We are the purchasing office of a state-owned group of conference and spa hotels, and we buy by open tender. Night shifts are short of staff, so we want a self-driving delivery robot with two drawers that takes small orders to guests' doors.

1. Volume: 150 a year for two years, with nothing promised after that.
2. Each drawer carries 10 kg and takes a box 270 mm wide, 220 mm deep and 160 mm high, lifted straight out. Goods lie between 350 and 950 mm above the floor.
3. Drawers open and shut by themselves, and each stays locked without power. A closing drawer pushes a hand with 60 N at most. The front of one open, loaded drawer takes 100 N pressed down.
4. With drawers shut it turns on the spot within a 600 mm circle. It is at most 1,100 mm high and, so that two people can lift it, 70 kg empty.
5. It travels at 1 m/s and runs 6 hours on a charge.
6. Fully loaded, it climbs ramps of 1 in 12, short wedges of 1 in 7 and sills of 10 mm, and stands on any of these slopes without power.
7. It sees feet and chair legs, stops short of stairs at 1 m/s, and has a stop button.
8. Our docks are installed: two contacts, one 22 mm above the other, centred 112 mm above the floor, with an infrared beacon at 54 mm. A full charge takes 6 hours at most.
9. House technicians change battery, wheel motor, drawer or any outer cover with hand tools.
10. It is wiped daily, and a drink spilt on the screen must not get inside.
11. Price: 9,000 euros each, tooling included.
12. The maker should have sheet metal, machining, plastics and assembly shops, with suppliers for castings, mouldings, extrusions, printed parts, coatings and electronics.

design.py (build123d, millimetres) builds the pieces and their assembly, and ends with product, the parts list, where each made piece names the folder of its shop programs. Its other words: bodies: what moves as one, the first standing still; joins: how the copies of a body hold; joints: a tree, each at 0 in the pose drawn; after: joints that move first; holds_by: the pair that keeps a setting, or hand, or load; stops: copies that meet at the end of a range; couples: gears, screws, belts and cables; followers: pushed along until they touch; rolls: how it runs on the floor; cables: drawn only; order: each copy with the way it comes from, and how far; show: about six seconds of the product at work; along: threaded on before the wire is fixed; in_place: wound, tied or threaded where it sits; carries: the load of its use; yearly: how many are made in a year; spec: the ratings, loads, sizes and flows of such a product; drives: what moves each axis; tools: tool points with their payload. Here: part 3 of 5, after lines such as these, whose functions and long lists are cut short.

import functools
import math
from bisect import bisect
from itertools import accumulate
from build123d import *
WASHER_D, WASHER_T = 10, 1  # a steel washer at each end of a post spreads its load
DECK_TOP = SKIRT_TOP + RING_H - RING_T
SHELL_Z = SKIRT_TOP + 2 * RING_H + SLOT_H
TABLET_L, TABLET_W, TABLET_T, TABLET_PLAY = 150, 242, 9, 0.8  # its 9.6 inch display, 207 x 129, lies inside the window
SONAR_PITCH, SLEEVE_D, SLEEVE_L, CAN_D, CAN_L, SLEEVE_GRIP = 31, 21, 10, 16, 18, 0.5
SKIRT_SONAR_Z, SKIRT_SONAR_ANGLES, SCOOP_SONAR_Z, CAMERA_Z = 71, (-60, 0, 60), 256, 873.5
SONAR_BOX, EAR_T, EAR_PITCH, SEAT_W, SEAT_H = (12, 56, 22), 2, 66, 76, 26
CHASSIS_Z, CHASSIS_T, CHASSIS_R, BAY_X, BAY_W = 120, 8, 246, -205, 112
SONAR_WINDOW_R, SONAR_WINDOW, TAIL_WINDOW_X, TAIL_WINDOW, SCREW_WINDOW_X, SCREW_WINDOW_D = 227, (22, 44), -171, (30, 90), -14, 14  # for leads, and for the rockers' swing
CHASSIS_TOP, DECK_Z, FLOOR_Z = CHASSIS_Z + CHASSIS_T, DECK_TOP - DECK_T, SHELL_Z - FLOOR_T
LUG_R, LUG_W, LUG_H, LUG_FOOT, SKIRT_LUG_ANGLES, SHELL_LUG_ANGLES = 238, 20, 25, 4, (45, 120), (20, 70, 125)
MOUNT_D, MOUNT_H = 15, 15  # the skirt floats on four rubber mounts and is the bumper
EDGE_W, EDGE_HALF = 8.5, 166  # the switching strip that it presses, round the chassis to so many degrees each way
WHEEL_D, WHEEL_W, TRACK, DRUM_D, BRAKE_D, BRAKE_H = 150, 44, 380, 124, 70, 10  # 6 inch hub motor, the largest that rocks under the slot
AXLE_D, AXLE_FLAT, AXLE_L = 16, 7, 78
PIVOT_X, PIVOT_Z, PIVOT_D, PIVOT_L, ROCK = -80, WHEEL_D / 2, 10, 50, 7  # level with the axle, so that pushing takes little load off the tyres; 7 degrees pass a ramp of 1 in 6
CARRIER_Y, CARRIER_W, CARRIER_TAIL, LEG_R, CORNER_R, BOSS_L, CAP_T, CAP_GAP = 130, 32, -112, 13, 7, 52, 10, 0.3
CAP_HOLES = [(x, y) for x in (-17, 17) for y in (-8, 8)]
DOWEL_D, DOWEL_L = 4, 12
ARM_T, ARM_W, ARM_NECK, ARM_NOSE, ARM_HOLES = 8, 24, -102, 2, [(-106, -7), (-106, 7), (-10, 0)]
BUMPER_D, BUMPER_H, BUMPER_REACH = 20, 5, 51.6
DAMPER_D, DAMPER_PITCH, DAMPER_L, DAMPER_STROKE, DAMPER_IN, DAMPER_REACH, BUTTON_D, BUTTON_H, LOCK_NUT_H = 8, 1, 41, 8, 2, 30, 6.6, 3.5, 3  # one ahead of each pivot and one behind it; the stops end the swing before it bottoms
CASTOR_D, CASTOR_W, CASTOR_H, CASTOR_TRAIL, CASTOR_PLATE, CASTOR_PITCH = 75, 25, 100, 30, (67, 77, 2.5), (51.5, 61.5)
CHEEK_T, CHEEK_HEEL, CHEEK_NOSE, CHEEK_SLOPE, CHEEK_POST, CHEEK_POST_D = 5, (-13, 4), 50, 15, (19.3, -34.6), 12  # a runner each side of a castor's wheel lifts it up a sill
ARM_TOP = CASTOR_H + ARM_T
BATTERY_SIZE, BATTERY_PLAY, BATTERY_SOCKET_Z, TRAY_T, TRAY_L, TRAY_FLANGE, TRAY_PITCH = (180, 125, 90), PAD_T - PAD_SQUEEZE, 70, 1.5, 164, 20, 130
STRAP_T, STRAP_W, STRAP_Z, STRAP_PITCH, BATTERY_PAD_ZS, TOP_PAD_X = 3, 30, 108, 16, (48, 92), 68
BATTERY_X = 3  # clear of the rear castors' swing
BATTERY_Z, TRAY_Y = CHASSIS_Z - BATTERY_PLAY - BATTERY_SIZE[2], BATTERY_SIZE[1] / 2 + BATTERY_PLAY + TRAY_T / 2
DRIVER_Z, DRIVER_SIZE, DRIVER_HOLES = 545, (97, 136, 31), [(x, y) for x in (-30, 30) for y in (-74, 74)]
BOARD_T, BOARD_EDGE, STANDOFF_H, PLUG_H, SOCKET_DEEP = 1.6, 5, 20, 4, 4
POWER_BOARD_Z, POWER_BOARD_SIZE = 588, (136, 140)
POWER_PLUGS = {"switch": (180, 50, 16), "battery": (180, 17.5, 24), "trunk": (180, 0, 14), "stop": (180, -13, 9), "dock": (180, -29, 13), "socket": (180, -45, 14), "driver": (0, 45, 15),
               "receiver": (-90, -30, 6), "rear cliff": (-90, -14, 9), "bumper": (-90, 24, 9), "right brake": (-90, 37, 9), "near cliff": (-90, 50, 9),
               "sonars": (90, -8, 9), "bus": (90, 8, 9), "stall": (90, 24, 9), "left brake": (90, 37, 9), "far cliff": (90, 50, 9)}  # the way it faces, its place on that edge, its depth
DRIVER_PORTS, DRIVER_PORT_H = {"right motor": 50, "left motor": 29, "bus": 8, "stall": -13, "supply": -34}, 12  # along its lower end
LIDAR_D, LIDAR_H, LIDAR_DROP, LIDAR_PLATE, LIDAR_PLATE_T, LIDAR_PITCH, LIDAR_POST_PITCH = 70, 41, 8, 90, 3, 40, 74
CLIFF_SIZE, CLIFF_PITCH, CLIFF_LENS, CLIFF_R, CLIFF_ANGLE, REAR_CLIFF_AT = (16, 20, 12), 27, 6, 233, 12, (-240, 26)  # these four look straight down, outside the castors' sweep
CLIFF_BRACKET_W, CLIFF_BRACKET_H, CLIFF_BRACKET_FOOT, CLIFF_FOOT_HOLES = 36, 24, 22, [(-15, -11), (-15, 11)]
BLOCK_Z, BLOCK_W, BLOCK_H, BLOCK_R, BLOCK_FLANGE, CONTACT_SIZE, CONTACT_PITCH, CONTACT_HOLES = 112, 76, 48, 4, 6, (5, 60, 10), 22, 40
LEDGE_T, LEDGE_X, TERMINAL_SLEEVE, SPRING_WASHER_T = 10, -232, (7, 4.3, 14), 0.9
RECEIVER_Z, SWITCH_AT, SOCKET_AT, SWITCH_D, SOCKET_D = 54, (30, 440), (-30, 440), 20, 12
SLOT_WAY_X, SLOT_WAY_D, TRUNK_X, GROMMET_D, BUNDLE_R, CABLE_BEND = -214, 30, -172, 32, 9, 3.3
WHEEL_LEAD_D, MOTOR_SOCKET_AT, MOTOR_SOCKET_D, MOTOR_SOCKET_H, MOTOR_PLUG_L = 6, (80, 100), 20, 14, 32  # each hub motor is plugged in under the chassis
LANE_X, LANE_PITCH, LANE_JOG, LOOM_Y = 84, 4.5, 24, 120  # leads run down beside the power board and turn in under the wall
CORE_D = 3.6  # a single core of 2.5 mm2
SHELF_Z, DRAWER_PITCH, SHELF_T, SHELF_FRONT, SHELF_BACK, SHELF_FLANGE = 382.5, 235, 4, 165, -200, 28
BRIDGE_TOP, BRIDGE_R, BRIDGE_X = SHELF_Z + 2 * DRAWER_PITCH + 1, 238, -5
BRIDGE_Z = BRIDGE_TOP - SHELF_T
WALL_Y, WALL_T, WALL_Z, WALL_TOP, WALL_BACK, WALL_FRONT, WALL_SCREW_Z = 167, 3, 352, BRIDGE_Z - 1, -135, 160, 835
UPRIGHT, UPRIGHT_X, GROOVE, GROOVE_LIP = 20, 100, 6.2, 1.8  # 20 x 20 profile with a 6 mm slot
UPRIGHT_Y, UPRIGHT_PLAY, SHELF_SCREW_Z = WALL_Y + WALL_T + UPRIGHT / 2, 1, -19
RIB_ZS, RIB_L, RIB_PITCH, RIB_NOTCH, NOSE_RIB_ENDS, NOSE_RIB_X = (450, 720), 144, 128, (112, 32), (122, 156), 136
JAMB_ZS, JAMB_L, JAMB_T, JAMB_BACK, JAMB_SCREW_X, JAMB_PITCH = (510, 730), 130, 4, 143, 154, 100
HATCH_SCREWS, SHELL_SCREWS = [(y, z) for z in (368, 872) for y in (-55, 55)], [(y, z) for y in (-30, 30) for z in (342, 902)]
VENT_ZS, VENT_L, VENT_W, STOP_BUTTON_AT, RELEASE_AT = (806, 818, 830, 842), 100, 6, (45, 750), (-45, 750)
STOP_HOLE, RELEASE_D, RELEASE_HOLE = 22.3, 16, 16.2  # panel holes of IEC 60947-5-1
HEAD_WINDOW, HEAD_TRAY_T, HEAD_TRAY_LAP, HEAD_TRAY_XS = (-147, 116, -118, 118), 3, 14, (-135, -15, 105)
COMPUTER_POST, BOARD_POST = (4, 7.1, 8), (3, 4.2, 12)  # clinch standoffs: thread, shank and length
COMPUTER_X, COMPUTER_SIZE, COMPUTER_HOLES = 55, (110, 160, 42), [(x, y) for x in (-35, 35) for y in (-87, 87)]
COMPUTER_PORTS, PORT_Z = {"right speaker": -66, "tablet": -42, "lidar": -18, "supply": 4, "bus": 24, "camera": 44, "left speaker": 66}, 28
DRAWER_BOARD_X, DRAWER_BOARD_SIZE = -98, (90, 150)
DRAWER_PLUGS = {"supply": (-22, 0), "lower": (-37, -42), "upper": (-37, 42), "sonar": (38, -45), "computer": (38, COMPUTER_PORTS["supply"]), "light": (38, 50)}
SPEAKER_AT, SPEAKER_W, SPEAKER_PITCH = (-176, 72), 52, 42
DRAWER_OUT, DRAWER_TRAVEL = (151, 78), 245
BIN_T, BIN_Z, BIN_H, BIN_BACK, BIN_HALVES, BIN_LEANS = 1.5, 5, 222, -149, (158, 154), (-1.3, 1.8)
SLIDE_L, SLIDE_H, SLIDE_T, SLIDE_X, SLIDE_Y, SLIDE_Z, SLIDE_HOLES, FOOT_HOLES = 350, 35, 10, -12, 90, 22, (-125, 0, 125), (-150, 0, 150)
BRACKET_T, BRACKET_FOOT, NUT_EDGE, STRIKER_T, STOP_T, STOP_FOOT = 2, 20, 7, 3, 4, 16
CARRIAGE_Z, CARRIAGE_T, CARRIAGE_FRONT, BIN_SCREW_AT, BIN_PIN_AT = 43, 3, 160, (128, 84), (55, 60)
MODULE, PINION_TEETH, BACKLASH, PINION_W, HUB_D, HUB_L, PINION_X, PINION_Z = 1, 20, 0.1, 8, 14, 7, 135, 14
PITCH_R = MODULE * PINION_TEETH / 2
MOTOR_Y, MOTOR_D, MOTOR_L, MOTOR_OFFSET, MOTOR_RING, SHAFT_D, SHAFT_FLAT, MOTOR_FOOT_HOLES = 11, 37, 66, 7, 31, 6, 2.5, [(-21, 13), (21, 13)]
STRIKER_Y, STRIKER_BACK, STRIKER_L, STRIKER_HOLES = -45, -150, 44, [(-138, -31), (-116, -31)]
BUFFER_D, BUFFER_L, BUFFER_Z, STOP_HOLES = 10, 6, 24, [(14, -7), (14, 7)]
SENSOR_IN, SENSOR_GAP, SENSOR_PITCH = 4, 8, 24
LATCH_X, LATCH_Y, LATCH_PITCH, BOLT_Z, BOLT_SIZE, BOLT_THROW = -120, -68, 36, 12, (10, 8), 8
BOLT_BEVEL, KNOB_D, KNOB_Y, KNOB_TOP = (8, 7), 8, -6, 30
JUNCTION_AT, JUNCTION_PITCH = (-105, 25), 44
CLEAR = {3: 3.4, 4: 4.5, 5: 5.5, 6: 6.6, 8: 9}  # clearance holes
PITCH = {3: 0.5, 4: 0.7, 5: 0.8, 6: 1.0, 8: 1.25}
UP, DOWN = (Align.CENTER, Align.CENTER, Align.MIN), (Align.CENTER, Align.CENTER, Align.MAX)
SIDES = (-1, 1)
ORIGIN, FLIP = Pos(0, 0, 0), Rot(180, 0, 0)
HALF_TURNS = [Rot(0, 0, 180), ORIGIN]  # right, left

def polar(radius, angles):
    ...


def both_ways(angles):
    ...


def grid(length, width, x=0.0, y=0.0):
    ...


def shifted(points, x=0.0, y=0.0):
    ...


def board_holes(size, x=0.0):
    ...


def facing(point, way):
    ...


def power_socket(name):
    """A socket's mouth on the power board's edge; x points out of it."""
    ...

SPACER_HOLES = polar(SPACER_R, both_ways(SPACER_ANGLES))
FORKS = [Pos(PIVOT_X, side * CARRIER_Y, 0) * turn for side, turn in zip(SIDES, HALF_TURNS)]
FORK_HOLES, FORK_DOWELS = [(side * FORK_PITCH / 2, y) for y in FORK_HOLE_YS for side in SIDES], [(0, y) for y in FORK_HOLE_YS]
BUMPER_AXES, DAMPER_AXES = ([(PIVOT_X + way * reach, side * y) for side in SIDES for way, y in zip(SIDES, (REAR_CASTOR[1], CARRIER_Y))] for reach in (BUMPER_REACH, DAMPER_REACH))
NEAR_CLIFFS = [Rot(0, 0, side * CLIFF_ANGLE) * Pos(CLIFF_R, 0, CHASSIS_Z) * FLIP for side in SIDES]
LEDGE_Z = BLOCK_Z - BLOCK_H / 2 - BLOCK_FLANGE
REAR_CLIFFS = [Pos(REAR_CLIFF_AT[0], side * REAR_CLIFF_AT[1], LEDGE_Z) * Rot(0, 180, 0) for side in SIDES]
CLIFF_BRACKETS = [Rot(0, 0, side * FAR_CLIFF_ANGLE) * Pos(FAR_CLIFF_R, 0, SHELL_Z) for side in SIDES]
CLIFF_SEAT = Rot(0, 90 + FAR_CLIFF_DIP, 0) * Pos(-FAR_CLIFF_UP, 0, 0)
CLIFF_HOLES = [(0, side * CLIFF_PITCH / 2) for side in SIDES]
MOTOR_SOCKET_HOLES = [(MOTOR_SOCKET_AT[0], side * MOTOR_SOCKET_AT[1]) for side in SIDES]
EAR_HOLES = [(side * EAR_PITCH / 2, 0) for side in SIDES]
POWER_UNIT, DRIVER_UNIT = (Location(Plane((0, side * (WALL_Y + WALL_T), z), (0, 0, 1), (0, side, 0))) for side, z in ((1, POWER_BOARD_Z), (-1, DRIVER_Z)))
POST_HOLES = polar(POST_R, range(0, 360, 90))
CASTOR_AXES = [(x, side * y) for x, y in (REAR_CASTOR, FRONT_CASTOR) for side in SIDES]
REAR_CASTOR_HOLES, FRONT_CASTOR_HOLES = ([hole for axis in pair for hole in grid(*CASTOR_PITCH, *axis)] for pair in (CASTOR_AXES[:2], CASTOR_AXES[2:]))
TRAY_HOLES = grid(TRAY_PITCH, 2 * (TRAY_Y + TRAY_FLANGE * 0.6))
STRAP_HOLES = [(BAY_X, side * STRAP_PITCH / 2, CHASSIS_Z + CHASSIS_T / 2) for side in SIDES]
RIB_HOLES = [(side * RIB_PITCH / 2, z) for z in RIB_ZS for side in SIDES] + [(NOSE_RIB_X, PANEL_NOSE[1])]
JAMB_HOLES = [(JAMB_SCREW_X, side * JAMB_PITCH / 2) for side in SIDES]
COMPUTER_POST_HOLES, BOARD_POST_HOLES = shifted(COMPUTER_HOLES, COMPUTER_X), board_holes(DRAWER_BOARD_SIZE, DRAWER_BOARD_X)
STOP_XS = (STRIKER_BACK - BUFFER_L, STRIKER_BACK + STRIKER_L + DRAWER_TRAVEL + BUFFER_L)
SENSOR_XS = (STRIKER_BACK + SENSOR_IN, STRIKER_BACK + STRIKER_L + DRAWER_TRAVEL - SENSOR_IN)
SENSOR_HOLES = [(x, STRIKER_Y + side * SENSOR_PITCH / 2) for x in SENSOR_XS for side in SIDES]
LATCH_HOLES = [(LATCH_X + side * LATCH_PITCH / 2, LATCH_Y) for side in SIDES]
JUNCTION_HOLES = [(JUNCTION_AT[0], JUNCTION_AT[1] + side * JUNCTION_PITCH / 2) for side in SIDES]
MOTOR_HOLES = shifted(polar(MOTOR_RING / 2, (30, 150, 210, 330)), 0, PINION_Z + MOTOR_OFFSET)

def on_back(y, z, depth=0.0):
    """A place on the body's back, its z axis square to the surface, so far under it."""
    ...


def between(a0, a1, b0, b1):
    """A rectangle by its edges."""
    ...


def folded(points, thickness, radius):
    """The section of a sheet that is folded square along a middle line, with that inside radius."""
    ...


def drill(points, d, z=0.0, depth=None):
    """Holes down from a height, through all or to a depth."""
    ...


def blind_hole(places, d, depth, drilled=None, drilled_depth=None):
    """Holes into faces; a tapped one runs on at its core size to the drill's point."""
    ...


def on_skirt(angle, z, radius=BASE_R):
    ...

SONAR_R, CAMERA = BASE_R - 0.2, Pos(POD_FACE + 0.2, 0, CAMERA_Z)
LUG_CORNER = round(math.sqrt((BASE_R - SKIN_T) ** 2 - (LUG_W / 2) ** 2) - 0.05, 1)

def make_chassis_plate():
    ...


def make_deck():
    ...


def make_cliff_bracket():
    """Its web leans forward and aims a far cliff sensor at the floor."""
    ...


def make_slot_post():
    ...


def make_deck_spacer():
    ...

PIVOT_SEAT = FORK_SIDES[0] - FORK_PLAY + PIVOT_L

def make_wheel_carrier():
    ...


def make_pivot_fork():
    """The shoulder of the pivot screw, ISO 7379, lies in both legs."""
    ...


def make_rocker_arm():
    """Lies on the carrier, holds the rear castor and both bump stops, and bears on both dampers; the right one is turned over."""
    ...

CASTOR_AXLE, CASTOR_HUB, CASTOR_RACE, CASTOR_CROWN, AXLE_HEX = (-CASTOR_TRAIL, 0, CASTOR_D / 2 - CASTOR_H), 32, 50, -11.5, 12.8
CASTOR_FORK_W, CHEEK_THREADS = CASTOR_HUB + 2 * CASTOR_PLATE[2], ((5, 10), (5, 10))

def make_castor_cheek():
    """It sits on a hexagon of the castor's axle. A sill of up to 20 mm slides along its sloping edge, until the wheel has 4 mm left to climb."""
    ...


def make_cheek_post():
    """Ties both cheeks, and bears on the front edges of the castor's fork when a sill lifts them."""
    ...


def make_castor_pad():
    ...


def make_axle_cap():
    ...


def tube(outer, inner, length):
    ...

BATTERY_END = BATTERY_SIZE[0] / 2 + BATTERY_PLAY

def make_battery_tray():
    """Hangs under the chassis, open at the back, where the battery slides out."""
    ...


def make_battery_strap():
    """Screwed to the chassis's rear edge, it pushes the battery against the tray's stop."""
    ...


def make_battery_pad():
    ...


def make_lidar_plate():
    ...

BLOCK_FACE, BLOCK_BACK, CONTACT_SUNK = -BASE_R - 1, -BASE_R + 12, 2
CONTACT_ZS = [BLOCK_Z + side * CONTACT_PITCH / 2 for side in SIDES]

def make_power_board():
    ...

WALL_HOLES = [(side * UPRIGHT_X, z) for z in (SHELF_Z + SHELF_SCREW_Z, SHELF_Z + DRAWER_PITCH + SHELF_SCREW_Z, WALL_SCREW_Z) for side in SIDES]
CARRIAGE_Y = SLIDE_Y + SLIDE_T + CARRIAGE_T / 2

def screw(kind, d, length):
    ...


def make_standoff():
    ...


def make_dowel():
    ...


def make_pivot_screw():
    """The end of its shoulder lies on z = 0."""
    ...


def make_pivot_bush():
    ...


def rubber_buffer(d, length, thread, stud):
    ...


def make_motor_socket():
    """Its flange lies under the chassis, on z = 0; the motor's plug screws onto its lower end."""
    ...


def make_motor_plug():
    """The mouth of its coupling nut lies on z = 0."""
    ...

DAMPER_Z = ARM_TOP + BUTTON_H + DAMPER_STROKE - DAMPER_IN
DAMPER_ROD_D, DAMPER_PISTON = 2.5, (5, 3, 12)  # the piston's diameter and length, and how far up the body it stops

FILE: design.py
def make_damper():
    """Its lower end lies on z = 0."""
    d, length, lowest = DAMPER_PISTON
    with BuildPart() as case:
        Cylinder(DAMPER_D / 2, DAMPER_L, align=UP)
        drill([(0, 0)], DAMPER_ROD_D + 0.06, lowest, lowest)
        drill([(0, 0)], d + 0.06, lowest + length + DAMPER_STROKE, length + DAMPER_STROKE)
    return case.part


def make_damper_rod():
    """Part way in, its domed button on the rocker's arm."""
    d, length, lowest = DAMPER_PISTON
    tip, piston = ARM_TOP - DAMPER_Z, lowest + DAMPER_IN
    with BuildPart() as rod:
        with BuildSketch(Plane.XZ):
            with BuildLine():
                SagittaArc((0, tip), (BUTTON_D / 2, tip + 1), -0.25)
                Polyline((BUTTON_D / 2, tip + 1), (BUTTON_D / 2, tip + BUTTON_H), (DAMPER_ROD_D / 2, tip + BUTTON_H), (DAMPER_ROD_D / 2, piston), (d / 2, piston), (d / 2, piston + length),
                         (0, piston + length), (0, tip))
            make_face()
        revolve(axis=Axis.Z)
    return rod.part


def make_lock_nut():
    with BuildPart() as nut:
        with BuildSketch():
            RegularPolygon(5.5, 6, major_radius=False)
        extrude(amount=-LOCK_NUT_H)
        Hole(DAMPER_D / 2)
    return nut.part


RING_TERMINAL_HOLE = 4.3  # hole in the ring
RING_TERMINAL_B = 8  # ring's outer diameter
RING_TERMINAL_T = 0.75  # ring thickness
RING_TERMINAL_F = 7  # from the stud's axis to the sleeve
RING_TERMINAL_H = 10  # sleeve length
RING_TERMINAL_BARREL = 3.3  # barrel's outer diameter; its bore is BARREL - 2 T
RING_TERMINAL_BARRELL = 4.8  # barrel length
RING_TERMINAL_SLEEVE = 4.3  # sleeve diameter before crimping


def make_ring_terminal_terminal():
    with BuildPart() as terminal:
        with BuildSketch():
            Circle(RING_TERMINAL_B / 2)
            with Locations((RING_TERMINAL_F / 2 - 0.1, 0)):
                Rectangle(RING_TERMINAL_F - 0.2, 0.85 * RING_TERMINAL_BARREL)  # the neck, which runs into the barrel
            Circle(RING_TERMINAL_HOLE / 2, mode=Mode.SUBTRACT)
        extrude(amount=RING_TERMINAL_T)
        with BuildSketch(Plane.YZ.offset(RING_TERMINAL_F - 0.8)):
            with Locations((0, RING_TERMINAL_BARREL / 2)):
                Circle(RING_TERMINAL_BARREL / 2)
                Circle(RING_TERMINAL_BARREL / 2 - RING_TERMINAL_T, mode=Mode.SUBTRACT)
        extrude(amount=RING_TERMINAL_BARRELL)
    return terminal.part


def make_ring_terminal_sleeve():
    with BuildPart() as sleeve:
        with BuildSketch(Plane.YZ.offset(RING_TERMINAL_F)):
            with Locations((0, RING_TERMINAL_BARREL / 2)):
                Circle(RING_TERMINAL_SLEEVE / 2)
                Circle(RING_TERMINAL_BARREL / 2 + 0.03, mode=Mode.SUBTRACT)
        extrude(amount=RING_TERMINAL_H)
        fillet(sleeve.edges().filter_by(GeomType.CIRCLE).group_by(Axis.X)[-1].sort_by(SortBy.RADIUS)[-1], 0.2)
    return sleeve.part


def grommet(d, panel, lip=2.5):
    with BuildPart() as ring:
        with Locations((0, 0, 2), (0, 0, -panel)):
            Cylinder(d / 2 + lip, 2, align=DOWN)
        Cylinder(d / 2, panel, align=DOWN)
        Hole(d / 2 - 2.5)
    return ring.part


def make_hub_stator():
    """Axle and stator; z is the axle, which points to -z, and its flat faces -y."""
    with BuildPart() as stator:
        with Locations((0, 0, WHEEL_W / 2 - 5)):
            Cylinder(AXLE_D / 2, AXLE_L + WHEEL_W / 2 - 5, align=DOWN)
        Cylinder(DRUM_D / 2 - 10, 24)
        shoulder = CARRIER_Y + CARRIER_W / 2 - TRACK / 2
        with Locations((0, 0, shoulder)):
            Cylinder(AXLE_D / 2 + 3, -shoulder - WHEEL_W / 2 - 0.3, align=UP)
        with Locations((0, -AXLE_FLAT, shoulder)):
            Box(AXLE_D, AXLE_D, AXLE_L, align=(Align.CENTER, Align.MAX, Align.MAX), mode=Mode.SUBTRACT)
        with Locations((0, 0, -AXLE_L)):
            Cylinder(5, 40, align=UP, mode=Mode.SUBTRACT)  # the way of the cable for motor and brake
    return stator.part


def make_hub_rotor():
    """The spring-applied brake lies under the dome of its outer cover."""
    with BuildPart() as rotor:
        with BuildSketch(Plane.XZ):
            face, rim, bore = WHEEL_W / 2, DRUM_D / 2, AXLE_D / 2 + 0.03
            Polygon((bore, -face), (20, -face), (26, 3 - face), (rim - 3, 3 - face), (rim, 1 - face), (rim, face - 1), (rim - 3, face - 3), (BRAKE_D / 2, face - 3),
                    (BRAKE_D / 2, face + BRAKE_H - 2), (BRAKE_D / 2 - 2, face + BRAKE_H), (0, face + BRAKE_H), (0, face - 4.8), (bore, face - 4.8),
                    (bore, 12.2), (18, 12.2), (22, 15), (rim - 9.4, 15), (rim - 9.4, -15), (22, -15), (18, -12.2), (bore, -12.2), align=None)
        revolve(axis=Axis.Z)
        with Locations((0, 0, 3 - face)):
            with PolarLocations(rim - 9, 6):
                Cylinder(3.5, 2.2, align=DOWN)  # the cover's screws
    return rotor.part


def make_tyre():
    with BuildPart() as tyre:
        with BuildSketch(Plane.XZ) as section:
            add(between(DRUM_D / 2, WHEEL_D / 2, -WHEEL_W / 2, WHEEL_W / 2))
            fillet(section.vertices().group_by(Axis.X)[-1], 8)
            with Locations((WHEEL_D / 2, -6), (WHEEL_D / 2, 6)):
                Rectangle(4, 2.5, mode=Mode.SUBTRACT)
        revolve(axis=Axis.Z)
    return tyre.part


def make_castor_plate():
    """Its long side lies along x; it is fitted crosswise."""
    width, length, sheet = CASTOR_PLATE
    with BuildPart() as plate:
        Box(length, width, sheet, align=DOWN)
        fillet(plate.edges().filter_by(Axis.Z), 2.5 * sheet)
        drill(grid(*CASTOR_PITCH[::-1]), 8.2)
        with Locations((0, 0, -sheet)):
            Cone(23, 18, 4.05, align=DOWN)  # upper ball race
            Cylinder(5, 0.2 - CASTOR_CROWN, align=DOWN)  # king pin
        with Locations((0, 0, CASTOR_CROWN - sheet - 0.2)):
            Cone(4.8, 7.4, 2.4, align=DOWN)
        drill([(0, 0)], 12.8, 0, sheet / 2)  # the pin's head lies sunk
    return plate.part


def make_castor_fork():
    sheet = CASTOR_PLATE[2]
    half, top = (CASTOR_HUB + sheet) / 2, CASTOR_CROWN - sheet / 2
    with BuildPart() as fork:
        with BuildSketch(Plane.YZ):
            add(folded([(-half, -CASTOR_H), (-half, top), (half, top), (half, -CASTOR_H)], sheet, 4))
        extrude(amount=CASTOR_D, both=True)
        with BuildSketch(Plane.XZ):
            Polygon((25, CASTOR_CROWN), (-25, CASTOR_CROWN), (-41, -61), (-37, -72), (-25, -72), (25, -20), align=None)
        extrude(amount=CASTOR_D, both=True, mode=Mode.INTERSECT)
        with Locations((0, 0, CASTOR_CROWN)):
            Cone(CASTOR_RACE / 2, 23, 4.8, align=UP)  # lower ball race
            Cylinder(5.1, 14, mode=Mode.SUBTRACT)
        with Locations(Pos(CASTOR_AXLE) * Rot(90, 0, 0)):
            Cylinder(4, CASTOR_FORK_W)
        for side in SIDES:
            with BuildSketch(Plane(Vector(CASTOR_AXLE) + (0, side * (half + sheet / 2), 0), z_dir=(0, side, 0))):
                RegularPolygon(AXLE_HEX / 2, 6, major_radius=False)
            extrude(amount=CHEEK_T)
    return fork.part


def make_castor_wheel():
    with BuildPart() as wheel:
        with Locations(Pos(CASTOR_AXLE) * Rot(90, 0, 0)):
            Cylinder(CASTOR_D / 2, CASTOR_W)
        fillet(wheel.edges().filter_by(GeomType.CIRCLE), 4)
        with Locations(*[Pos(CASTOR_AXLE) * Rot(90, 0, 0) * Pos(0, 0, side * CASTOR_W / 2) for side in SIDES]):
            Cylinder(28.5, 1.5, mode=Mode.SUBTRACT)
            Cylinder(24.75, 15, mode=Mode.SUBTRACT)  # a web between rim and hub
        with Locations(Pos(CASTOR_AXLE) * Rot(90, 0, 0)):
            Cylinder(9.2, CASTOR_HUB - 0.4)
            Cylinder(4.1, CASTOR_HUB, mode=Mode.SUBTRACT)
    return wheel.part


SLIDE_STEEL, SLIDE_INNER_H, BALL_D, BALL_Y = 1.2, 26.6, 4, 5.8
BALL_ROWS = [(BALL_Y, side * (SLIDE_H + SLIDE_INNER_H - 2 * SLIDE_STEEL) / 4) for side in SIDES]


def slide_rail(height, web, lip):
    """A channel along x with a track for the balls in each edge and three tapped collars in its web."""
    way = math.copysign(1, lip - web)
    with BuildPart() as rail:
        with BuildSketch(Plane.YZ):
            add(between(web, lip, -height / 2, height / 2))
            add(between(web + way * SLIDE_STEEL, lip, SLIDE_STEEL - height / 2, height / 2 - SLIDE_STEEL), mode=Mode.SUBTRACT)
            with Locations(*BALL_ROWS):
                Circle(BALL_D / 2 + 0.05 * (way < 0), mode=Mode.SUBTRACT)
        extrude(amount=SLIDE_L / 2, both=True)
        collars = [facing((x, web, 0), (0, way, 0)) for x in SLIDE_HOLES]
        with Locations(*collars):
            Cylinder(3, 3.2, align=UP)
        blind_hole(collars, 4, 4)
    return rail.part


def make_fixed_rail():
    with BuildPart() as rail:
        add(slide_rail(SLIDE_H, 0, SLIDE_T - 0.8))
        with BuildSketch(Plane.YZ.offset(SLIDE_L / 2 - 5)):
            with Locations(*BALL_ROWS):
                Circle(BALL_D / 2)
        extrude(amount=10 - SLIDE_L)
    return rail.part


def make_moving_rail():
    return slide_rail(SLIDE_INNER_H, SLIDE_T, 3.6)


def make_gear_motor():
    """Its face lies on z = 0 with the shaft along z; the gearbox's middle is toward +y."""
    with BuildPart() as motor:
        with Locations((0, MOTOR_OFFSET, 0)):
            Cylinder(MOTOR_D / 2, 22, align=DOWN)
            Cylinder(MOTOR_D / 2 - 1.25, MOTOR_L - 13, align=DOWN)
            Cylinder(MOTOR_D / 2 - 3, MOTOR_L, align=DOWN)  # encoder
        Cylinder(6, 6, align=UP)
        Cylinder(SHAFT_D / 2 + 0.03, 12, mode=Mode.SUBTRACT)
        drill(shifted(MOTOR_HOLES, 0, -PINION_Z), 3, 0, 4)
    return motor.part


def make_motor_shaft():
    with BuildPart() as shaft:
        with Locations((0, 0, -5.9)):
            Cylinder(SHAFT_D / 2 - 0.01, 26.9, align=UP)
        chamfer(shaft.edges().group_by(Axis.Z)[-1], 0.5)
        with Locations((SHAFT_FLAT, 0, 9)):
            Box(SHAFT_D, SHAFT_D, 15, align=(Align.MIN, Align.CENTER, Align.MIN), mode=Mode.SUBTRACT)
    return shaft.part


def make_end_sensor():
    with BuildPart() as sensor:
        Box(6.4, SENSOR_PITCH + 6, 2.5, align=UP)
        Box(6.4, SENSOR_GAP + 8.6, 14, align=UP)
        with Locations((0, 0, 3)):
            Box(7, SENSOR_GAP, 14, align=UP, mode=Mode.SUBTRACT)
        drill([(0, side * SENSOR_PITCH / 2) for side in SIDES], 3.2)
    return sensor.part


BOLT_TIP = STRIKER_Y - STRIKER_T / 2 - 2 - LATCH_Y


def make_latch_case():
    with BuildPart() as case:
        Box(LATCH_PITCH + 7, 30, 1.5, align=UP)
        Box(27, 30, BOLT_Z + 8, align=UP)
        with Locations((0, 15, BOLT_Z)):
            Box(BOLT_SIZE[0] + 0.1, 26, BOLT_SIZE[1] + 0.1, align=(Align.CENTER, Align.MAX, Align.CENTER), mode=Mode.SUBTRACT)
        with BuildSketch(Plane.XY.offset(BOLT_Z)):
            with Locations((0, KNOB_Y + BOLT_THROW / 2)):
                SlotCenterToCenter(BOLT_THROW, KNOB_D + 0.4, rotation=90)
        extrude(amount=KNOB_TOP, mode=Mode.SUBTRACT)
        drill([(side * LATCH_PITCH / 2, 0) for side in SIDES], CLEAR[3])
    return case.part


def make_latch_bolt():
    """A shutting drawer pushes it back by its bevel; a finger through the hatch draws it by its knob."""
    half, heel = BOLT_SIZE[0] / 2, -11
    with BuildPart() as bolt:
        with BuildSketch(Plane.XY.offset(BOLT_Z)):
            Polygon((-half, heel), (half, heel), (half, BOLT_TIP - BOLT_BEVEL[1]), (half - BOLT_BEVEL[0], BOLT_TIP), (-half, BOLT_TIP), align=None)
        extrude(amount=BOLT_SIZE[1] / 2, both=True)
        with Locations((0, KNOB_Y, BOLT_Z)):
            Cylinder(KNOB_D / 2, KNOB_TOP - BOLT_Z, align=UP)
    return bolt.part


JUNCTION_SIZE = (22, JUNCTION_PITCH - 8, 16)


def make_junction():
    with BuildPart() as junction:
        Box(12, JUNCTION_PITCH + 8, 2.5, align=UP)
        Box(*JUNCTION_SIZE, align=UP)
        drill([(0, side * JUNCTION_PITCH / 2) for side in SIDES], CLEAR[3])
    return junction.part


def make_sensor_pair():
    """Two transducers or two lenses, whose faces lie on x = 0."""
    with BuildPart() as pair:
        with Locations((-CAN_L, 0, 0)):
            Box(*SONAR_BOX, align=(Align.MAX, Align.CENTER, Align.CENTER))
        fillet(pair.edges().filter_by(Axis.X), 8)
        with Locations(*[facing((0, side * SONAR_PITCH / 2, 0), (1, 0, 0)) for side in SIDES]):
            Cylinder(CAN_D / 2, CAN_L, align=DOWN)
        with BuildSketch(Plane.YZ.offset(-CAN_L)):  # its ears
            SlotCenterToCenter(EAR_PITCH, 9)
            with Locations(*EAR_HOLES):
                Circle(CLEAR[3] / 2, mode=Mode.SUBTRACT)
        extrude(amount=-EAR_T)
    return pair.part


def make_cliff_sensor():
    """Its back lies on z = 0, and it looks along z."""
    with BuildPart() as sensor:
        Box(*CLIFF_SIZE, align=UP)
        Box(8, CLIFF_PITCH + 8, EAR_T, align=UP)
        Cylinder(CLIFF_LENS / 2, CLIFF_SIZE[2] + 1, align=UP)
        drill(CLIFF_HOLES, CLEAR[3])
    return sensor.part


def make_bumper_switch():
    """A soft strip on the chassis's edge, 0.5 mm behind the skirt. Pressed by 0.5 mm anywhere along it, it opens its chain of contacts, and it gives 5 mm more."""
    with BuildPart() as strip:
        with BuildSketch(Plane.XZ.rotated((0, 0, -EDGE_HALF))) as section:
            add(between(CHASSIS_R, CHASSIS_R + EDGE_W, 0, CHASSIS_T))
            fillet(section.vertices().group_by(Axis.X)[-1], 3)
        revolve(axis=Axis.Z, revolution_arc=2 * EDGE_HALF)
    return strip.part


def sockets(points, width, height):
    """Keyed sockets, sunk into a bought unit's front or back."""
    with Locations(*points):
        Box(2 * SOCKET_DEEP, width, height, mode=Mode.SUBTRACT)


def make_lidar():
    with BuildPart() as lidar:
        Cylinder(LIDAR_D / 2, 20, align=UP)
        Cylinder(LIDAR_D / 2 - 3, LIDAR_H, align=UP)  # the window and the cap over the scanning head
        fillet(lidar.edges().group_by(Axis.Z)[-1], 4)
        blind_hole([Pos(x, y, 0) for x, y in grid(LIDAR_PITCH, LIDAR_PITCH)], 3, 6)
        sockets([(-LIDAR_D / 2, 0, LIDAR_DROP / 2)], 10, 5)
    return lidar.part


def make_battery():
    back = -BATTERY_SIZE[0] / 2
    with BuildPart() as battery:
        Box(*BATTERY_SIZE, align=UP)
        fillet(battery.edges(), 4)
        with BuildSketch(Plane.XY.offset(14)):  # its handle
            with Locations((back, 0)):
                RectangleRounded(50, 70, 10)
                RectangleRounded(40, 60, 5, mode=Mode.SUBTRACT)
        extrude(amount=10)
        sockets([(back, POWER_PLUGS["battery"][1], BATTERY_SOCKET_Z - BATTERY_Z)], 21, 11)
    return battery.part


def finned_unit(size, holes, fins):
    with BuildPart() as unit:
        Box(*size, align=UP)
        with Locations((0, 0, size[2])):
            with GridLocations(1, 8, 1, fins):
                Box(size[0], 4.5, 12, mode=Mode.SUBTRACT)
        Box(size[0] - 16, 2 * holes[-1][1] + 12, 2, align=UP)
        drill(holes, CLEAR[4])
    return unit.part


def make_wheel_driver():
    with BuildPart() as driver:
        add(finned_unit(DRIVER_SIZE, DRIVER_HOLES, 5))
        sockets([(-DRIVER_SIZE[0] / 2, y, DRIVER_PORT_H) for y in DRIVER_PORTS.values()], 16, 8)
    return driver.part


def make_computer():
    with BuildPart() as computer:
        add(finned_unit(COMPUTER_SIZE, COMPUTER_HOLES, 18))
        with Locations(*[facing((0, side * COMPUTER_SIZE[1] / 2, PORT_Z), (0, side, 0)) for side in SIDES]):
            Cone(4.5, 3.5, 34, align=UP)  # stub aerials
        sockets([(-COMPUTER_SIZE[0] / 2, y, PORT_Z) for y in COMPUTER_PORTS.values()], 14, 8)
    return computer.part

def make_tablet():
    with BuildPart() as tablet:
        with BuildSketch():
            RectangleRounded(TABLET_L, TABLET_W, 6)
        extrude(amount=-TABLET_T)
        fillet(tablet.edges().group_by(Axis.Z)[0], 3)
        with BuildSketch(Plane.XZ.offset(TABLET_W / 2)):  # USB-C socket
            with Locations((0, -TABLET_T / 2)):
                SlotOverall(8.4, 2.6)
        extrude(amount=-6.5, mode=Mode.SUBTRACT)
    return tablet.part


def make_speaker():
    with BuildPart() as speaker:
        with BuildSketch():
            RectangleRounded(SPEAKER_W, SPEAKER_W, 5)
        extrude(amount=2)
        with Locations((0, 0, 2)):
            Cone(24, 14, 14, align=UP)
        with Locations((0, 0, 16)):
            Cylinder(18, 16, align=UP)
        Cone(21, 8, 10, align=UP, mode=Mode.SUBTRACT)
        drill(grid(SPEAKER_PITCH, SPEAKER_PITCH), CLEAR[3])
    return speaker.part


def panel_part(collar, high, d, deep):
    """A switch or socket whose collar lies on a panel at z = 0."""
    with BuildPart() as part:
        Cylinder(collar / 2, high, align=UP)
        chamfer(part.edges().group_by(Axis.Z)[-1], min(high / 3, 1))
        Cylinder(d / 2, deep, align=DOWN)
    return part.part


def make_main_switch():
    with BuildPart() as switch:
        add(panel_part(23, 2, SWITCH_D, 24))
        with Locations(Pos(0, 0, 2) * Rot(0, 10, 0)):
            Cylinder(8.5, 5)
    return switch.part


def make_charge_socket():
    with BuildPart() as socket:
        add(panel_part(15, 2, SOCKET_D, 20))
        with BuildSketch(Plane.XY.offset(2)):  # for a 5.5 x 2.5 barrel plug
            Circle(2.9)
            Circle(1.25, mode=Mode.SUBTRACT)
        extrude(amount=-11, mode=Mode.SUBTRACT)
    return socket.part


def make_dock_receiver():
    return panel_part(15, 2, SOCKET_D, 20)


STOP_DEEP, RELEASE_DEEP = 47, 26


def make_release_button():
    with BuildPart() as button:
        add(panel_part(18, 2, RELEASE_D, RELEASE_DEEP))
        Cylinder(6, 2.3, align=UP)
    return button.part


def make_stop_button():
    with BuildPart() as button:
        add(panel_part(29.5, 11, 22, STOP_DEEP))
    return button.part


def make_stop_head():
    with BuildPart() as head:
        with Locations((0, 0, 18)):
            Cylinder(20, 13, align=UP)
        fillet(head.edges().group_by(Axis.Z)[-1], 7)
        with Locations((0, 0, 11)):
            Cylinder(10, 7, align=UP)
    return head.part


def ring_nut(d, outer, high):
    with BuildPart() as nut:
        with BuildSketch():
            RegularPolygon(outer / 2, 8)
        extrude(amount=-high)
        Hole(d / 2)
    return nut.part


# ---------------------------------------------------------------- places
def on(z, points, way=Rot(0, 0, 0)):
    return [Pos(x, y, z) * way for x, y in points]


def each(frames, places):
    return [frame * place for frame in frames for place in places]


CARRIERS = [Pos(0, side * CARRIER_Y, 0) for side in SIDES]
ARMS = [CARRIERS[0] * Pos(0, 0, ARM_TOP) * FLIP, CARRIERS[1] * Pos(0, 0, CASTOR_H)]
HUBS = each(HALF_TURNS, [Pos(0, TRACK / 2, WHEEL_D / 2) * Rot(-90, 0, 0) * Rot(0, 0, 180)])
CAP_Z = WHEEL_D / 2 - AXLE_FLAT - CAP_T
BUSHES = each(CARRIERS, [facing((PIVOT_X, side * CARRIER_W / 2, PIVOT_Z), (0, side, 0)) for side in SIDES])
PIVOT_SCREWS = each(FORKS, [facing((0, PIVOT_SEAT, PIVOT_Z), (0, -1, 0))])
CASTORS, CASTOR_SEAT = on(CASTOR_H, CASTOR_AXES), CASTOR_H - CASTOR_PLATE[2]
CHEEK_FACES = each(CASTORS, [facing((CHEEK_POST[0], side * (CASTOR_FORK_W / 2 + CHEEK_T), CHEEK_POST[1]), (0, side, 0)) for side in SIDES])
CHEEKS = each(CASTORS, [Pos(0, side * (CASTOR_FORK_W + CHEEK_T) / 2, 0) * Rot(90, 0, 0) for side in SIDES])
CHEEK_POSTS = each(CASTORS, [facing((CHEEK_POST[0], -CASTOR_FORK_W / 2, CHEEK_POST[1]), (0, 1, 0))])
FAR_CLIFFS, MOTOR_PLUG_Z = each(CLIFF_BRACKETS, [CLIFF_SEAT]), CHASSIS_Z - 4
LIDAR_Z = DECK_Z - LIDAR_DROP
LIDAR_POSTS = grid(LIDAR_POST_PITCH, LIDAR_POST_PITCH)
HEAD_TRAY_Z = BRIDGE_Z - HEAD_TRAY_T
DRAWER_BOARD_Z, COMPUTER_Z = HEAD_TRAY_Z + BOARD_POST[2], HEAD_TRAY_Z + COMPUTER_POST[2]
POWER_BOARD, POWER_BOARD_HOLES = POWER_UNIT * Pos(0, 0, STANDOFF_H), board_holes(POWER_BOARD_SIZE)
BATTERY_PADS = [*[Pos(BATTERY_X + way * BATTERY_END, 0, z) * Rot(0, -90 * way, 0) for way, z in zip((1, -1), BATTERY_PAD_ZS)],  # on the tray's stop, the strap, the tray's sides and the chassis
                *[facing((0, side * (TRAY_Y - TRAY_T / 2), BATTERY_SOCKET_Z), (0, -side, 0)) for side in SIDES], *on(CHASSIS_Z, [(side * TOP_PAD_X, 0) for side in SIDES], FLIP)]
LUGS = [Rot(0, 0, a + 180) * Pos(-LUG_CORNER, 0, z) * way for angles, z, way in ((SKIRT_LUG_ANGLES, CHASSIS_Z - MOUNT_H, FLIP), (SHELL_LUG_ANGLES, SHELL_Z, ORIGIN)) for a in both_ways(angles)]
SONARS = [Rot(0, 0, a) * Pos(SONAR_R, 0, SKIRT_SONAR_Z) for a in SKIRT_SONAR_ANGLES] + [Pos(SONAR_R, 0, SCOOP_SONAR_Z)]
EAR_SCREWS = each([*SONARS, CAMERA], [facing((-CAN_L - EAR_T, y, z), (-1, 0, 0)) for y, z in EAR_HOLES])
SLEEVES = each([*SONARS, CAMERA], [facing((0, side * SONAR_PITCH / 2, 0), (1, 0, 0)) for side in SIDES])
SWITCH, SOCKET, RECEIVER = on_back(*SWITCH_AT, -0.1), on_back(*SOCKET_AT, -0.05), on_skirt(180, RECEIVER_Z)
STOP_BUTTON, RELEASE = on_back(*STOP_BUTTON_AT, -0.1), on_back(*RELEASE_AT, -0.05)
CONTACT_SCREWS = [facing((BLOCK_BACK, side * CONTACT_HOLES / 2, z), (1, 0, 0)) for z in CONTACT_ZS for side in SIDES]
TERMINALS = [Location(Plane((BLOCK_FACE + CONTACT_SUNK + TERMINAL_SLEEVE[2], 0, z), (0, side, 0), (1, 0, 0))) for side, z in zip(SIDES, CONTACT_ZS)]
WALL_PLACES = [(x, side, z) for side in SIDES for x, z in WALL_HOLES]
SLOT_NUTS = [Location(Plane((x, side * (WALL_Y + WALL_T + GROOVE_LIP), z), (0, 0, 1), (0, -side, 0))) for x, side, z in WALL_PLACES]
WALL_SCREWS = [facing((x, side * WALL_Y, z), (0, -side, 0)) for x, side, z in WALL_PLACES if z == WALL_SCREW_Z]
RIB_SCREWS = [facing((x, side * WALL_Y, z), (0, -side, 0)) for side in SIDES for x, z in RIB_HOLES]
JAMB_RAILS = [Location(Plane((0, side * WALL_Y, z), (1, 0, 0), (0, -side, 0))) for side in SIDES for z in JAMB_ZS]
JAMB_SCREWS = each(JAMB_RAILS, on(JAMB_T, JAMB_HOLES))
SHELVES = [Pos(0, 0, SHELF_Z + k * DRAWER_PITCH) for k in range(2)]
DRAWERS = [shelf * Pos(out, 0, 0) for shelf, out in zip(SHELVES, DRAWER_OUT)]
SHELF_SCREWS = each(SHELVES, [facing((a * UPRIGHT_X, b * (WALL_Y - SHELF_T), SHELF_SCREW_Z), (0, -b, 0)) for a in SIDES for b in SIDES])
SLIDE_BRACKETS = [Pos(SLIDE_X, 0, 0) * turn * Pos(0, SLIDE_Y, 0) for turn in HALF_TURNS]
SLIDES = [Pos(SLIDE_X, side * SLIDE_Y, SLIDE_Z) * Rot(90 - 90 * side, 0, 0) for side in SIDES]
FIXED_RAIL_SCREWS = each(SHELVES, [facing((SLIDE_X + x, side * (SLIDE_Y - BRACKET_T), SLIDE_Z), (0, -side, 0)) for side in SIDES for x in SLIDE_HOLES])
MOVING_RAIL_SCREWS = each(DRAWERS, [facing((SLIDE_X + x, side * (CARRIAGE_Y + CARRIAGE_T / 2), SLIDE_Z), (0, side, 0)) for side in SIDES for x in SLIDE_HOLES])
MOTOR = Pos(PINION_X, MOTOR_Y, PINION_Z) * Rot(90, 0, 0)
SHAFTS = [shelf * MOTOR * Rot(0, 0, 90 - math.degrees(out / PITCH_R)) for shelf, out in zip(SHELVES, DRAWER_OUT)]
PINIONS = each(SHAFTS, [Pos(0, 0, MOTOR_Y - PINION_W / 2)])
MOTOR_SCREWS = each(SHELVES, [facing((PINION_X + x, MOTOR_Y - BRACKET_T, z), (0, -1, 0)) for x, z in MOTOR_HOLES])
STOP_ANGLES = each(SHELVES, [Pos(x + way * STOP_T, STRIKER_Y, 0) * Rot(0, 0, -90 * way) for x, way in zip(STOP_XS, SIDES)])
BUFFERS = each(SHELVES, [facing((x, STRIKER_Y, BUFFER_Z), (-way, 0, 0)) for x, way in zip(STOP_XS, SIDES)])
LATCHES = each(SHELVES, [Pos(LATCH_X, LATCH_Y, 0)])
FITTING_SCREWS = each(SHELVES, on(2.5, SENSOR_HOLES + JUNCTION_HOLES) + on(1.5, LATCH_HOLES))
BIN_SIDES = [[drawer * Pos(0, side * (half - BIN_T / 2), BIN_Z) * Rot(-side * lean, 0, 0) for side in SIDES] for drawer, half, lean in zip(DRAWERS, BIN_HALVES, BIN_LEANS)]
LEVELS = [SHELF_Z, SHELF_Z + DRAWER_PITCH, BRIDGE_TOP]
COVER_SCREWS = SHELL_SCREWS + HATCH_SCREWS


# ---------------------------------------------------------------- words for the product's lists
def numbered(name, first, last=None):
    return [f"{name}-{k}" for k in range(first, (last or first) + 1)]


def share(name, k, count=1):
    """The copies that belong to the k-th of several like units."""
    return numbered(name, k * count + 1, (k + 1) * count)


def made(name, material, finish, **more):
    return {name: {"folder": name.lower().replace(" ", "_"), "material": material, "finish": finish, **more}}


def bought(name, title, material, finish, grams, **more):
    return {name: {"bought": title, "material": material, "finish": finish, "grams": grams, **more}}


def thread(male, d, start, end, pitch=None):
    return {"male": male, "d": d, "pitch": pitch or PITCH[d], "from": list(start), "to": list(end)}


def put(names, way=None, travel=30):
    names = [names] if isinstance(names, str) else names
    return {"put": names, "from": [round(v, 4) for v in way], "travel": travel} if way else {"put": names}


def along(name, places, first=1, travel=30, sign=1):
    """One step for each copy, which comes along its own axis."""
    return [put(f"{name}-{first + k}", tuple(Plane(place).z_dir * sign), travel) for k, place in enumerate(places)]


def group(name, *steps):
    return {"group": name, "steps": list(steps)}


def lead(d, *corners, finish="black rubber", start_on="frame"):
    """A cable in straight runs, bent at each corner to a little over three diameters; its first bend may ride on a moving body."""
    points = [Vector(corner) for corner in corners]
    ways = [(b - a).normalized() for a, b in zip(points, points[1:])]
    stations = [(points[0], ways[0])]
    for point, a, b in zip(points[1:], ways, ways[1:]):
        reach = CABLE_BEND * d * math.tan(math.radians(a.get_angle(b)) / 2)
        stations += [(point - a * reach, a), (point + b * reach, b)]
    stations.append((points[-1], ways[-1]))
    return {"d": d, "finish": finish, "through": [[start_on if k < 3 else "frame", [round(v, 2) for v in point], [round(v, 4) for v in way]] for k, (point, way) in enumerate(stations)]}


def power_plug(name, *outs, beside=0):
    """Points in line with a socket of the power board, so far outside it; 0 is at its contacts."""
    return [tuple((POWER_BOARD * power_socket(name) * Pos(out or -POWER_PLUGS[name][2], beside, BOARD_T + PLUG_H)).position) for out in outs]


def under_wall(x, y, level):
    """Out of the low bay, under a side wall, and round to go up its outside."""
    return [(x, math.copysign(LOOM_Y, y), level), (x, y, level)]


def to_power_board(name, level, beside=0):
    """From a height in the low bay to a socket: straight up to the board's lower edge, or up a lane beside it."""
    way, place, _ = POWER_PLUGS[name]
    (x, y, z), = power_plug(name, 0, beside=beside)
    if way == 180:
        return [*under_wall(x, y, level), (x, y, z)]
    lane = math.copysign(LANE_X + LANE_PITCH * sum(edge == way and other < place for edge, other, _ in POWER_PLUGS.values()), way)
    foot = lane - math.copysign(LANE_JOG, way)
    return [*under_wall(foot, y, level), (foot, y, WALL_Z + 20), (lane, y, RIB_ZS[0] - 20), (lane, y, z), (x, y, z)]


def to_driver(name, level, beside=0):
    x, y, z = (DRIVER_UNIT * Pos(SOCKET_DEEP - DRIVER_SIZE[0] / 2, DRIVER_PORTS[name] + beside, DRIVER_PORT_H)).position
    return [*under_wall(x, y, level), (x, y, z)]


# Each lead's place in the conduit, and the heights at which it turns under and over it
CONDUIT_WAYS = {"right motor": (3, -9, 141, 243), "left motor": (9, -3, 141, 236), "right brake": (4, -3, 134, 244), "left brake": (5, 9, 150, 226), "lidar": (9, 4, 148, 228),
                "sonars": (-3, -9, 148, SCOOP_SONAR_Z), "near cliff": (4, 3, 133, 240), "bumper": (-1, 10, 146, 230), "rear cliff": (-4, -4, LEDGE_Z - 7, 262), "receiver": (-10, -3, RECEIVER_Z, 268),
                "dock minus": (-7, -8, CONTACT_ZS[0], 274), "dock plus": (-5, 8, CONTACT_ZS[1], 248), "battery minus": (-4, 1, BATTERY_SOCKET_Z, 256), "battery plus": (-9, 4, BATTERY_SOCKET_Z, 280)}
# The heights at which the other leads cross the low bay
CROSSINGS = {"far cliff": 226, "socket": 290, "switch": 299, "computer": 306, "stop": 314, "trunk": 322, "stall": 330, "bus": 335, "driver": 341}


def conduit(name):
    """Up through the lidar slot, just ahead of the rear post."""
    x, y, low, high = CONDUIT_WAYS[name]
    return [(SLOT_WAY_X + x, y, low), (SLOT_WAY_X + x, y, high)]


def from_base(name, plug=None, beside=0):
    return conduit(name) + to_power_board(plug or name, CONDUIT_WAYS[name][3], beside)


def drawer_plug(name, *zs):
    x, y = DRAWER_PLUGS[name]
    return [(DRAWER_BOARD_X + x, y, z or DRAWER_BOARD_Z + BOARD_T) for z in zs]


def trunk(angle, *zs):
    """A cable's place in the bundle behind the bins; the supply runs in its middle."""
    x, y = polar(BUNDLE_R, [angle])[0] if angle else (0, 0)
    return [(TRUNK_X + x, y, z) for z in zs]


def computer_port(name, *overs):
    """Into a socket in the computer's back, down from that height if one is given."""
    back, y, z = COMPUTER_X - COMPUTER_SIZE[0] / 2, COMPUTER_PORTS[name], COMPUTER_Z + PORT_Z
    return [*[(back - 25, y, height) for over in overs for height in (over, z)], (back + SOCKET_DEEP, y, z)]


def sonar_top(k, side, *zs):
    point = (SONARS[k] * Pos(-CAN_L - SONAR_BOX[0] / 2, side * 12, SONAR_BOX[2] / 2)).position
    return [(point.X, point.Y, z or point.Z) for z in zs]


def pair_back(place, y, *backs):
    return [tuple((place * Pos(-CAN_L - SONAR_BOX[0] - back, y, 0)).position) for back in backs]


def under_inlet(place, d, deep, level, beside=0):
    """From the underside of the switch or socket in the hatch, straight down to the low bay."""
    x, y, z = (place * Pos(0, 0, -deep)).position + (0, beside, -math.sqrt((d / 2) ** 2 - beside ** 2))
    return [(x, y, z), (x, y, level)]


def on_cliff(place, *points):
    """Points beside a cliff sensor, at the height of its sockets."""
    return [tuple((place * Pos(x, y, CLIFF_SIZE[2] - 5)).position) for x, y in points]


def cliff_leads():
    """The two sensors of a pair are chained, and one lead takes both to the power board."""
    back, half = -CLIFF_SIZE[0] / 2, CLIFF_SIZE[1] / 2
    near, far, rear = on_cliff(NEAR_CLIFFS[0], (0, -half))[0], on_cliff(FAR_CLIFFS[1], (0, half))[0], on_cliff(REAR_CLIFFS[0], (back, 0))[0]
    across = lambda places, way: [on_cliff(place, (0, way * side * half))[0] for place, side in zip(places, SIDES)]
    runs = [[*on_cliff(NEAR_CLIFFS[0], (back, 0), (back - 15, 0)), *on_cliff(NEAR_CLIFFS[1], (back - 15, 0), (back, 0))], across(FAR_CLIFFS, -1), across(REAR_CLIFFS, -1),
            [near, *[(SONAR_WINDOW_R, 0, z) for z in (near[2], CONDUIT_WAYS["near cliff"][2])], *from_base("near cliff")],
            [far, *on_cliff(FAR_CLIFFS[1], (0, half + 25)), *to_power_board("far cliff", CROSSINGS["far cliff"])],
            [rear, (conduit("rear cliff")[0][0], *rear[1:]), *from_base("rear cliff")]]
    return [lead(3, *run, finish="grey rubber") for run in runs]


def wheel_leads(k):
    """A hub motor's cable hangs in a bight to its plug; from the socket, one lead goes to the wheel driver and one to the brakes' switch."""
    hand, side, (x, y), top = HANDS[k].lower(), SIDES[k], MOTOR_SOCKET_HOLES[k], CHASSIS_Z + MOTOR_SOCKET_H
    mouth = MOTOR_PLUG_Z - MOTOR_PLUG_L
    return [lead(WHEEL_LEAD_D, *[(0, side * (TRACK / 2 - AXLE_L + end), WHEEL_D / 2) for end in (20, -22)], (x, y, mouth - 26), (x, y, mouth), start_on=f"{hand} rocker"),
            lead(WHEEL_LEAD_D, (x, y - side * 3, top), (x, y - side * 3, top + 22), *conduit(f"{hand} motor"), *to_driver(f"{hand} motor", CONDUIT_WAYS[f"{hand} motor"][3])),
            lead(3, (x, y + side * 6, top), (x, y + side * 6, top + 14), *from_base(f"{hand} brake"), finish="red rubber")]


def supply_cores(side, pole, finish):
    """One core each of the leads of battery, dock contacts, main switch and wheel driver."""
    beside, level, terminal = side * CORE_D, CROSSINGS["switch"] + side * CORE_D / 2, TERMINALS[SIDES.index(side)]
    y, ring = POWER_PLUGS["battery"][1] + beside, [tuple((terminal * Pos(out, 0, RING_TERMINAL_BARREL / 2)).position) for out in (11, 42)]
    over, foot = power_plug("driver", 0, 14, beside=beside), to_driver("supply", CROSSINGS["driver"], -beside)
    behind = [(foot[0][0], WALL_Y + WALL_T + 4, z) for z in (over[1][2], CROSSINGS["driver"])]
    return [lead(CORE_D, *[(x, y, BATTERY_SOCKET_Z) for x in (BATTERY_X + SOCKET_DEEP - BATTERY_SIZE[0] / 2, -170)], *from_base(f"battery {pole}", "battery", -beside), finish=finish),
            lead(3, *ring, (conduit(f"dock {pole}")[0][0], *ring[1][1:]), *from_base(f"dock {pole}", "dock", side * 2.5), finish=finish),
            lead(CORE_D, *under_inlet(SWITCH, SWITCH_D, 19, level, beside), *to_power_board("switch", level, beside), finish="red rubber"),
            lead(CORE_D, *over, *behind, *foot[1:], finish=finish)]


def shelf_leads(k):
    """Motor, both end sensors and the latch to the junction block, and its harness to the drawer board."""
    at = lambda *points: [(x, y, LEVELS[k] + z) for x, y, z in points]
    x, y = JUNCTION_AT
    front, back, right = x + JUNCTION_SIZE[0] / 2, x - JUNCTION_SIZE[0] / 2, y - JUNCTION_SIZE[1] / 2
    encoder, sensor_y = (MOTOR_Y + MOTOR_L - 6, PINION_Z + MOTOR_OFFSET), STRIKER_Y + SENSOR_GAP / 2 + 2.2
    return [lead(4, *at((PINION_X - MOTOR_D / 2 + 3, *encoder), (40, *encoder), (-50, y + 10, 8), (front, y + 10, 8)), finish="grey rubber"),
            lead(3, *at((SENSOR_XS[1] - 3.2, sensor_y, 6), (100, sensor_y, 6), (-60, y - 10, 6), (front, y - 10, 6))),
            lead(3, *at((SENSOR_XS[0] + 3.2, sensor_y, 6), (-128, sensor_y, 6), (x - 7, -18, 6), (x - 7, right, 6))),
            lead(3, *at((LATCH_X - 13.5, LATCH_Y - 4, 12), (-186, LATCH_Y - 4, 12), (-186, -24, 12), (x + 6, -24, 12), (x + 6, right, 12)), finish="red rubber"),
            lead(6, *at((back, y, 9), (back - 14, y, 9)), *trunk((330, 30)[k], LEVELS[k] + 9, 905), *drawer_plug(("lower", "upper")[k], 905, 0), finish="grey rubber")]


if __name__ == "__main__":
    def copies(places, part):
        return [place * part for place in places]

    assembly = Compound(children=[
        Pos(0, 0, CHASSIS_Z) * make_chassis_plate(),  # Chassis plate-1
        *copies(each(CASTORS, [Rot(0, 0, 90)]), make_castor_plate()),  # Castor plate
        *copies(CASTORS, make_castor_fork()),  # Castor fork
        *copies(CASTORS, make_castor_wheel()),  # Castor wheel
        *copies(CHEEKS, make_castor_cheek()),  # Castor cheek
        *copies(CHEEK_POSTS, make_cheek_post()),  # Cheek post
        *copies(CHEEK_FACES, screw("button", 5, 12)),  # Cheek screw
        *copies(on(CASTOR_H, CASTOR_AXES[2:]), make_castor_pad()),  # Castor pad
        *copies(on(CASTOR_SEAT, FRONT_CASTOR_HOLES, FLIP), screw("button", 8, 30)),  # Front castor screw
        *copies(on(CASTOR_SEAT, REAR_CASTOR_HOLES, FLIP), screw("button", 8, 10)),  # Rear castor screw
        *copies(on(CHASSIS_TOP, SPACER_HOLES), make_deck_spacer()),  # Deck spacer
        *copies(on(CHASSIS_Z, SPACER_HOLES, FLIP), screw("button", 6, 20)),  # Pillar screw
        *copies(on(CHASSIS_Z, MOTOR_SOCKET_HOLES), make_motor_socket()),  # Motor socket
        *copies(on(CHASSIS_TOP, MOTOR_SOCKET_HOLES, FLIP), ring_nut(MOTOR_SOCKET_D, 26, 4)),  # Motor socket nut
        *copies(on(MOTOR_PLUG_Z, MOTOR_SOCKET_HOLES), make_motor_plug()),  # Motor plug

        *copies(on(DAMPER_Z, DAMPER_AXES), make_damper()),  # Damper
        *copies(on(DAMPER_Z, DAMPER_AXES), make_damper_rod()),  # Damper rod
        *copies(on(CHASSIS_TOP + LOCK_NUT_H, DAMPER_AXES), make_lock_nut()),  # Damper nut
        *copies(FORKS, make_pivot_fork()),  # Pivot fork
        *copies(each(FORKS, on(CHASSIS_Z - DOWEL_L / 2, FORK_DOWELS)), make_dowel()),  # Fork dowel
        *copies(each(FORKS, on(CHASSIS_TOP, FORK_HOLES)), screw("button", 6, 20)),  # Fork screw
        *copies(PIVOT_SCREWS, make_pivot_screw()),  # Pivot screw
        *copies(CARRIERS, make_wheel_carrier()),  # Wheel carrier
        *copies(BUSHES, make_pivot_bush()),  # Pivot bush
        *copies(ARMS, make_rocker_arm()),  # Rocker arm
        *copies(each(CARRIERS, on(ARM_TOP, ARM_HOLES)), screw("button", 6, 20)),  # Arm screw
        *copies(on(ARM_TOP, BUMPER_AXES), rubber_buffer(BUMPER_D, BUMPER_H, 6, 6)),  # Bump stop
        *copies(HUBS, make_hub_stator()),  # Hub motor stator
        *copies(HUBS, make_hub_rotor()),  # Hub motor rotor
        *copies(HUBS, make_tyre()),  # Tyre
        *copies(each(CARRIERS, [Pos(0, 0, CAP_Z)]), make_axle_cap()),  # Axle cap
        *copies(each(CARRIERS, on(CAP_Z, CAP_HOLES, FLIP)), screw("cap", 6, 25)),  # Axle screw
        ORIGIN * make_battery_tray(),  # Battery tray-1
        *copies(on(CHASSIS_Z - TRAY_T, TRAY_HOLES, FLIP), screw("button", 4, 8)),  # Tray screw
        Pos(BATTERY_X, 0, BATTERY_Z) * make_battery(),  # Battery-1
        *copies(BATTERY_PADS, make_battery_pad()),  # Battery pad
        ORIGIN * make_battery_strap(),  # Battery strap-1
        *copies([facing((x - STRAP_T, y, z), (-1, 0, 0)) for x, y, z in STRAP_HOLES], screw("button", 4, 10)),  # Strap screw
        *copies(NEAR_CLIFFS + FAR_CLIFFS + REAR_CLIFFS, make_cliff_sensor()),  # Cliff sensor
        *copies(each(NEAR_CLIFFS + FAR_CLIFFS, on(EAR_T, CLIFF_HOLES)), screw("button", 3, 8)),  # Cliff sensor screw
        *copies(CLIFF_BRACKETS, make_cliff_bracket()),  # Cliff bracket
        *copies(each(CLIFF_BRACKETS, on(BRACKET_T, CLIFF_FOOT_HOLES)), screw("button", 3, 6)),  # Cliff bracket screw
        Pos(0, 0, CHASSIS_Z) * make_bumper_switch(),  # Bumper switch-1
        DRIVER_UNIT * make_wheel_driver(),  # Wheel driver-1
        *copies(each([DRIVER_UNIT], on(2, DRIVER_HOLES)) + on(COMPUTER_Z + 2, COMPUTER_POST_HOLES), screw("button", 4, 6)),  # Unit screw
        *copies(each([POWER_UNIT], on(0, POWER_BOARD_HOLES)), make_standoff()),  # Standoff
        POWER_BOARD * make_power_board(),  # Power board-1
        *copies(each([POWER_BOARD], on(BOARD_T, POWER_BOARD_HOLES)) + on(DRAWER_BOARD_Z + BOARD_T, BOARD_POST_HOLES), screw("button", 3, 5)),  # Board screw
        Pos(0, 0, DECK_Z) * make_deck(),  # Deck-1
        *copies(on(DECK_TOP, SPACER_HOLES), screw("sunk", 4, 12)),  # Deck screw
        Pos(0, 0, LIDAR_Z) * make_lidar(),  # Lidar-1
        Pos(0, 0, LIDAR_Z - LIDAR_PLATE_T) * make_lidar_plate(),  # Lidar plate-1
        *copies(on(LIDAR_Z - LIDAR_PLATE_T, grid(LIDAR_PITCH, LIDAR_PITCH), FLIP), screw("button", 3, 8)),  # Lidar screw
        *copies(on(LIDAR_Z, LIDAR_POSTS), tube(6, 3.2, LIDAR_DROP)),  # Lidar spacer
        *copies(on(LIDAR_Z - LIDAR_PLATE_T, LIDAR_POSTS, FLIP), screw("button", 3, 14)),  # Lidar plate screw
        *copies(on(DECK_TOP + WASHER_T, POST_HOLES), make_slot_post()),  # Slot post
        *copies(on(DECK_TOP, POST_HOLES) + on(FLOOR_Z - WASHER_T, POST_HOLES), tube(WASHER_D, 5.3, WASHER_T)),  # Post washer
        *copies(on(DECK_Z, POST_HOLES, FLIP) + on(SHELL_Z, POST_HOLES), screw("button", 5, 12)),  # Post screw
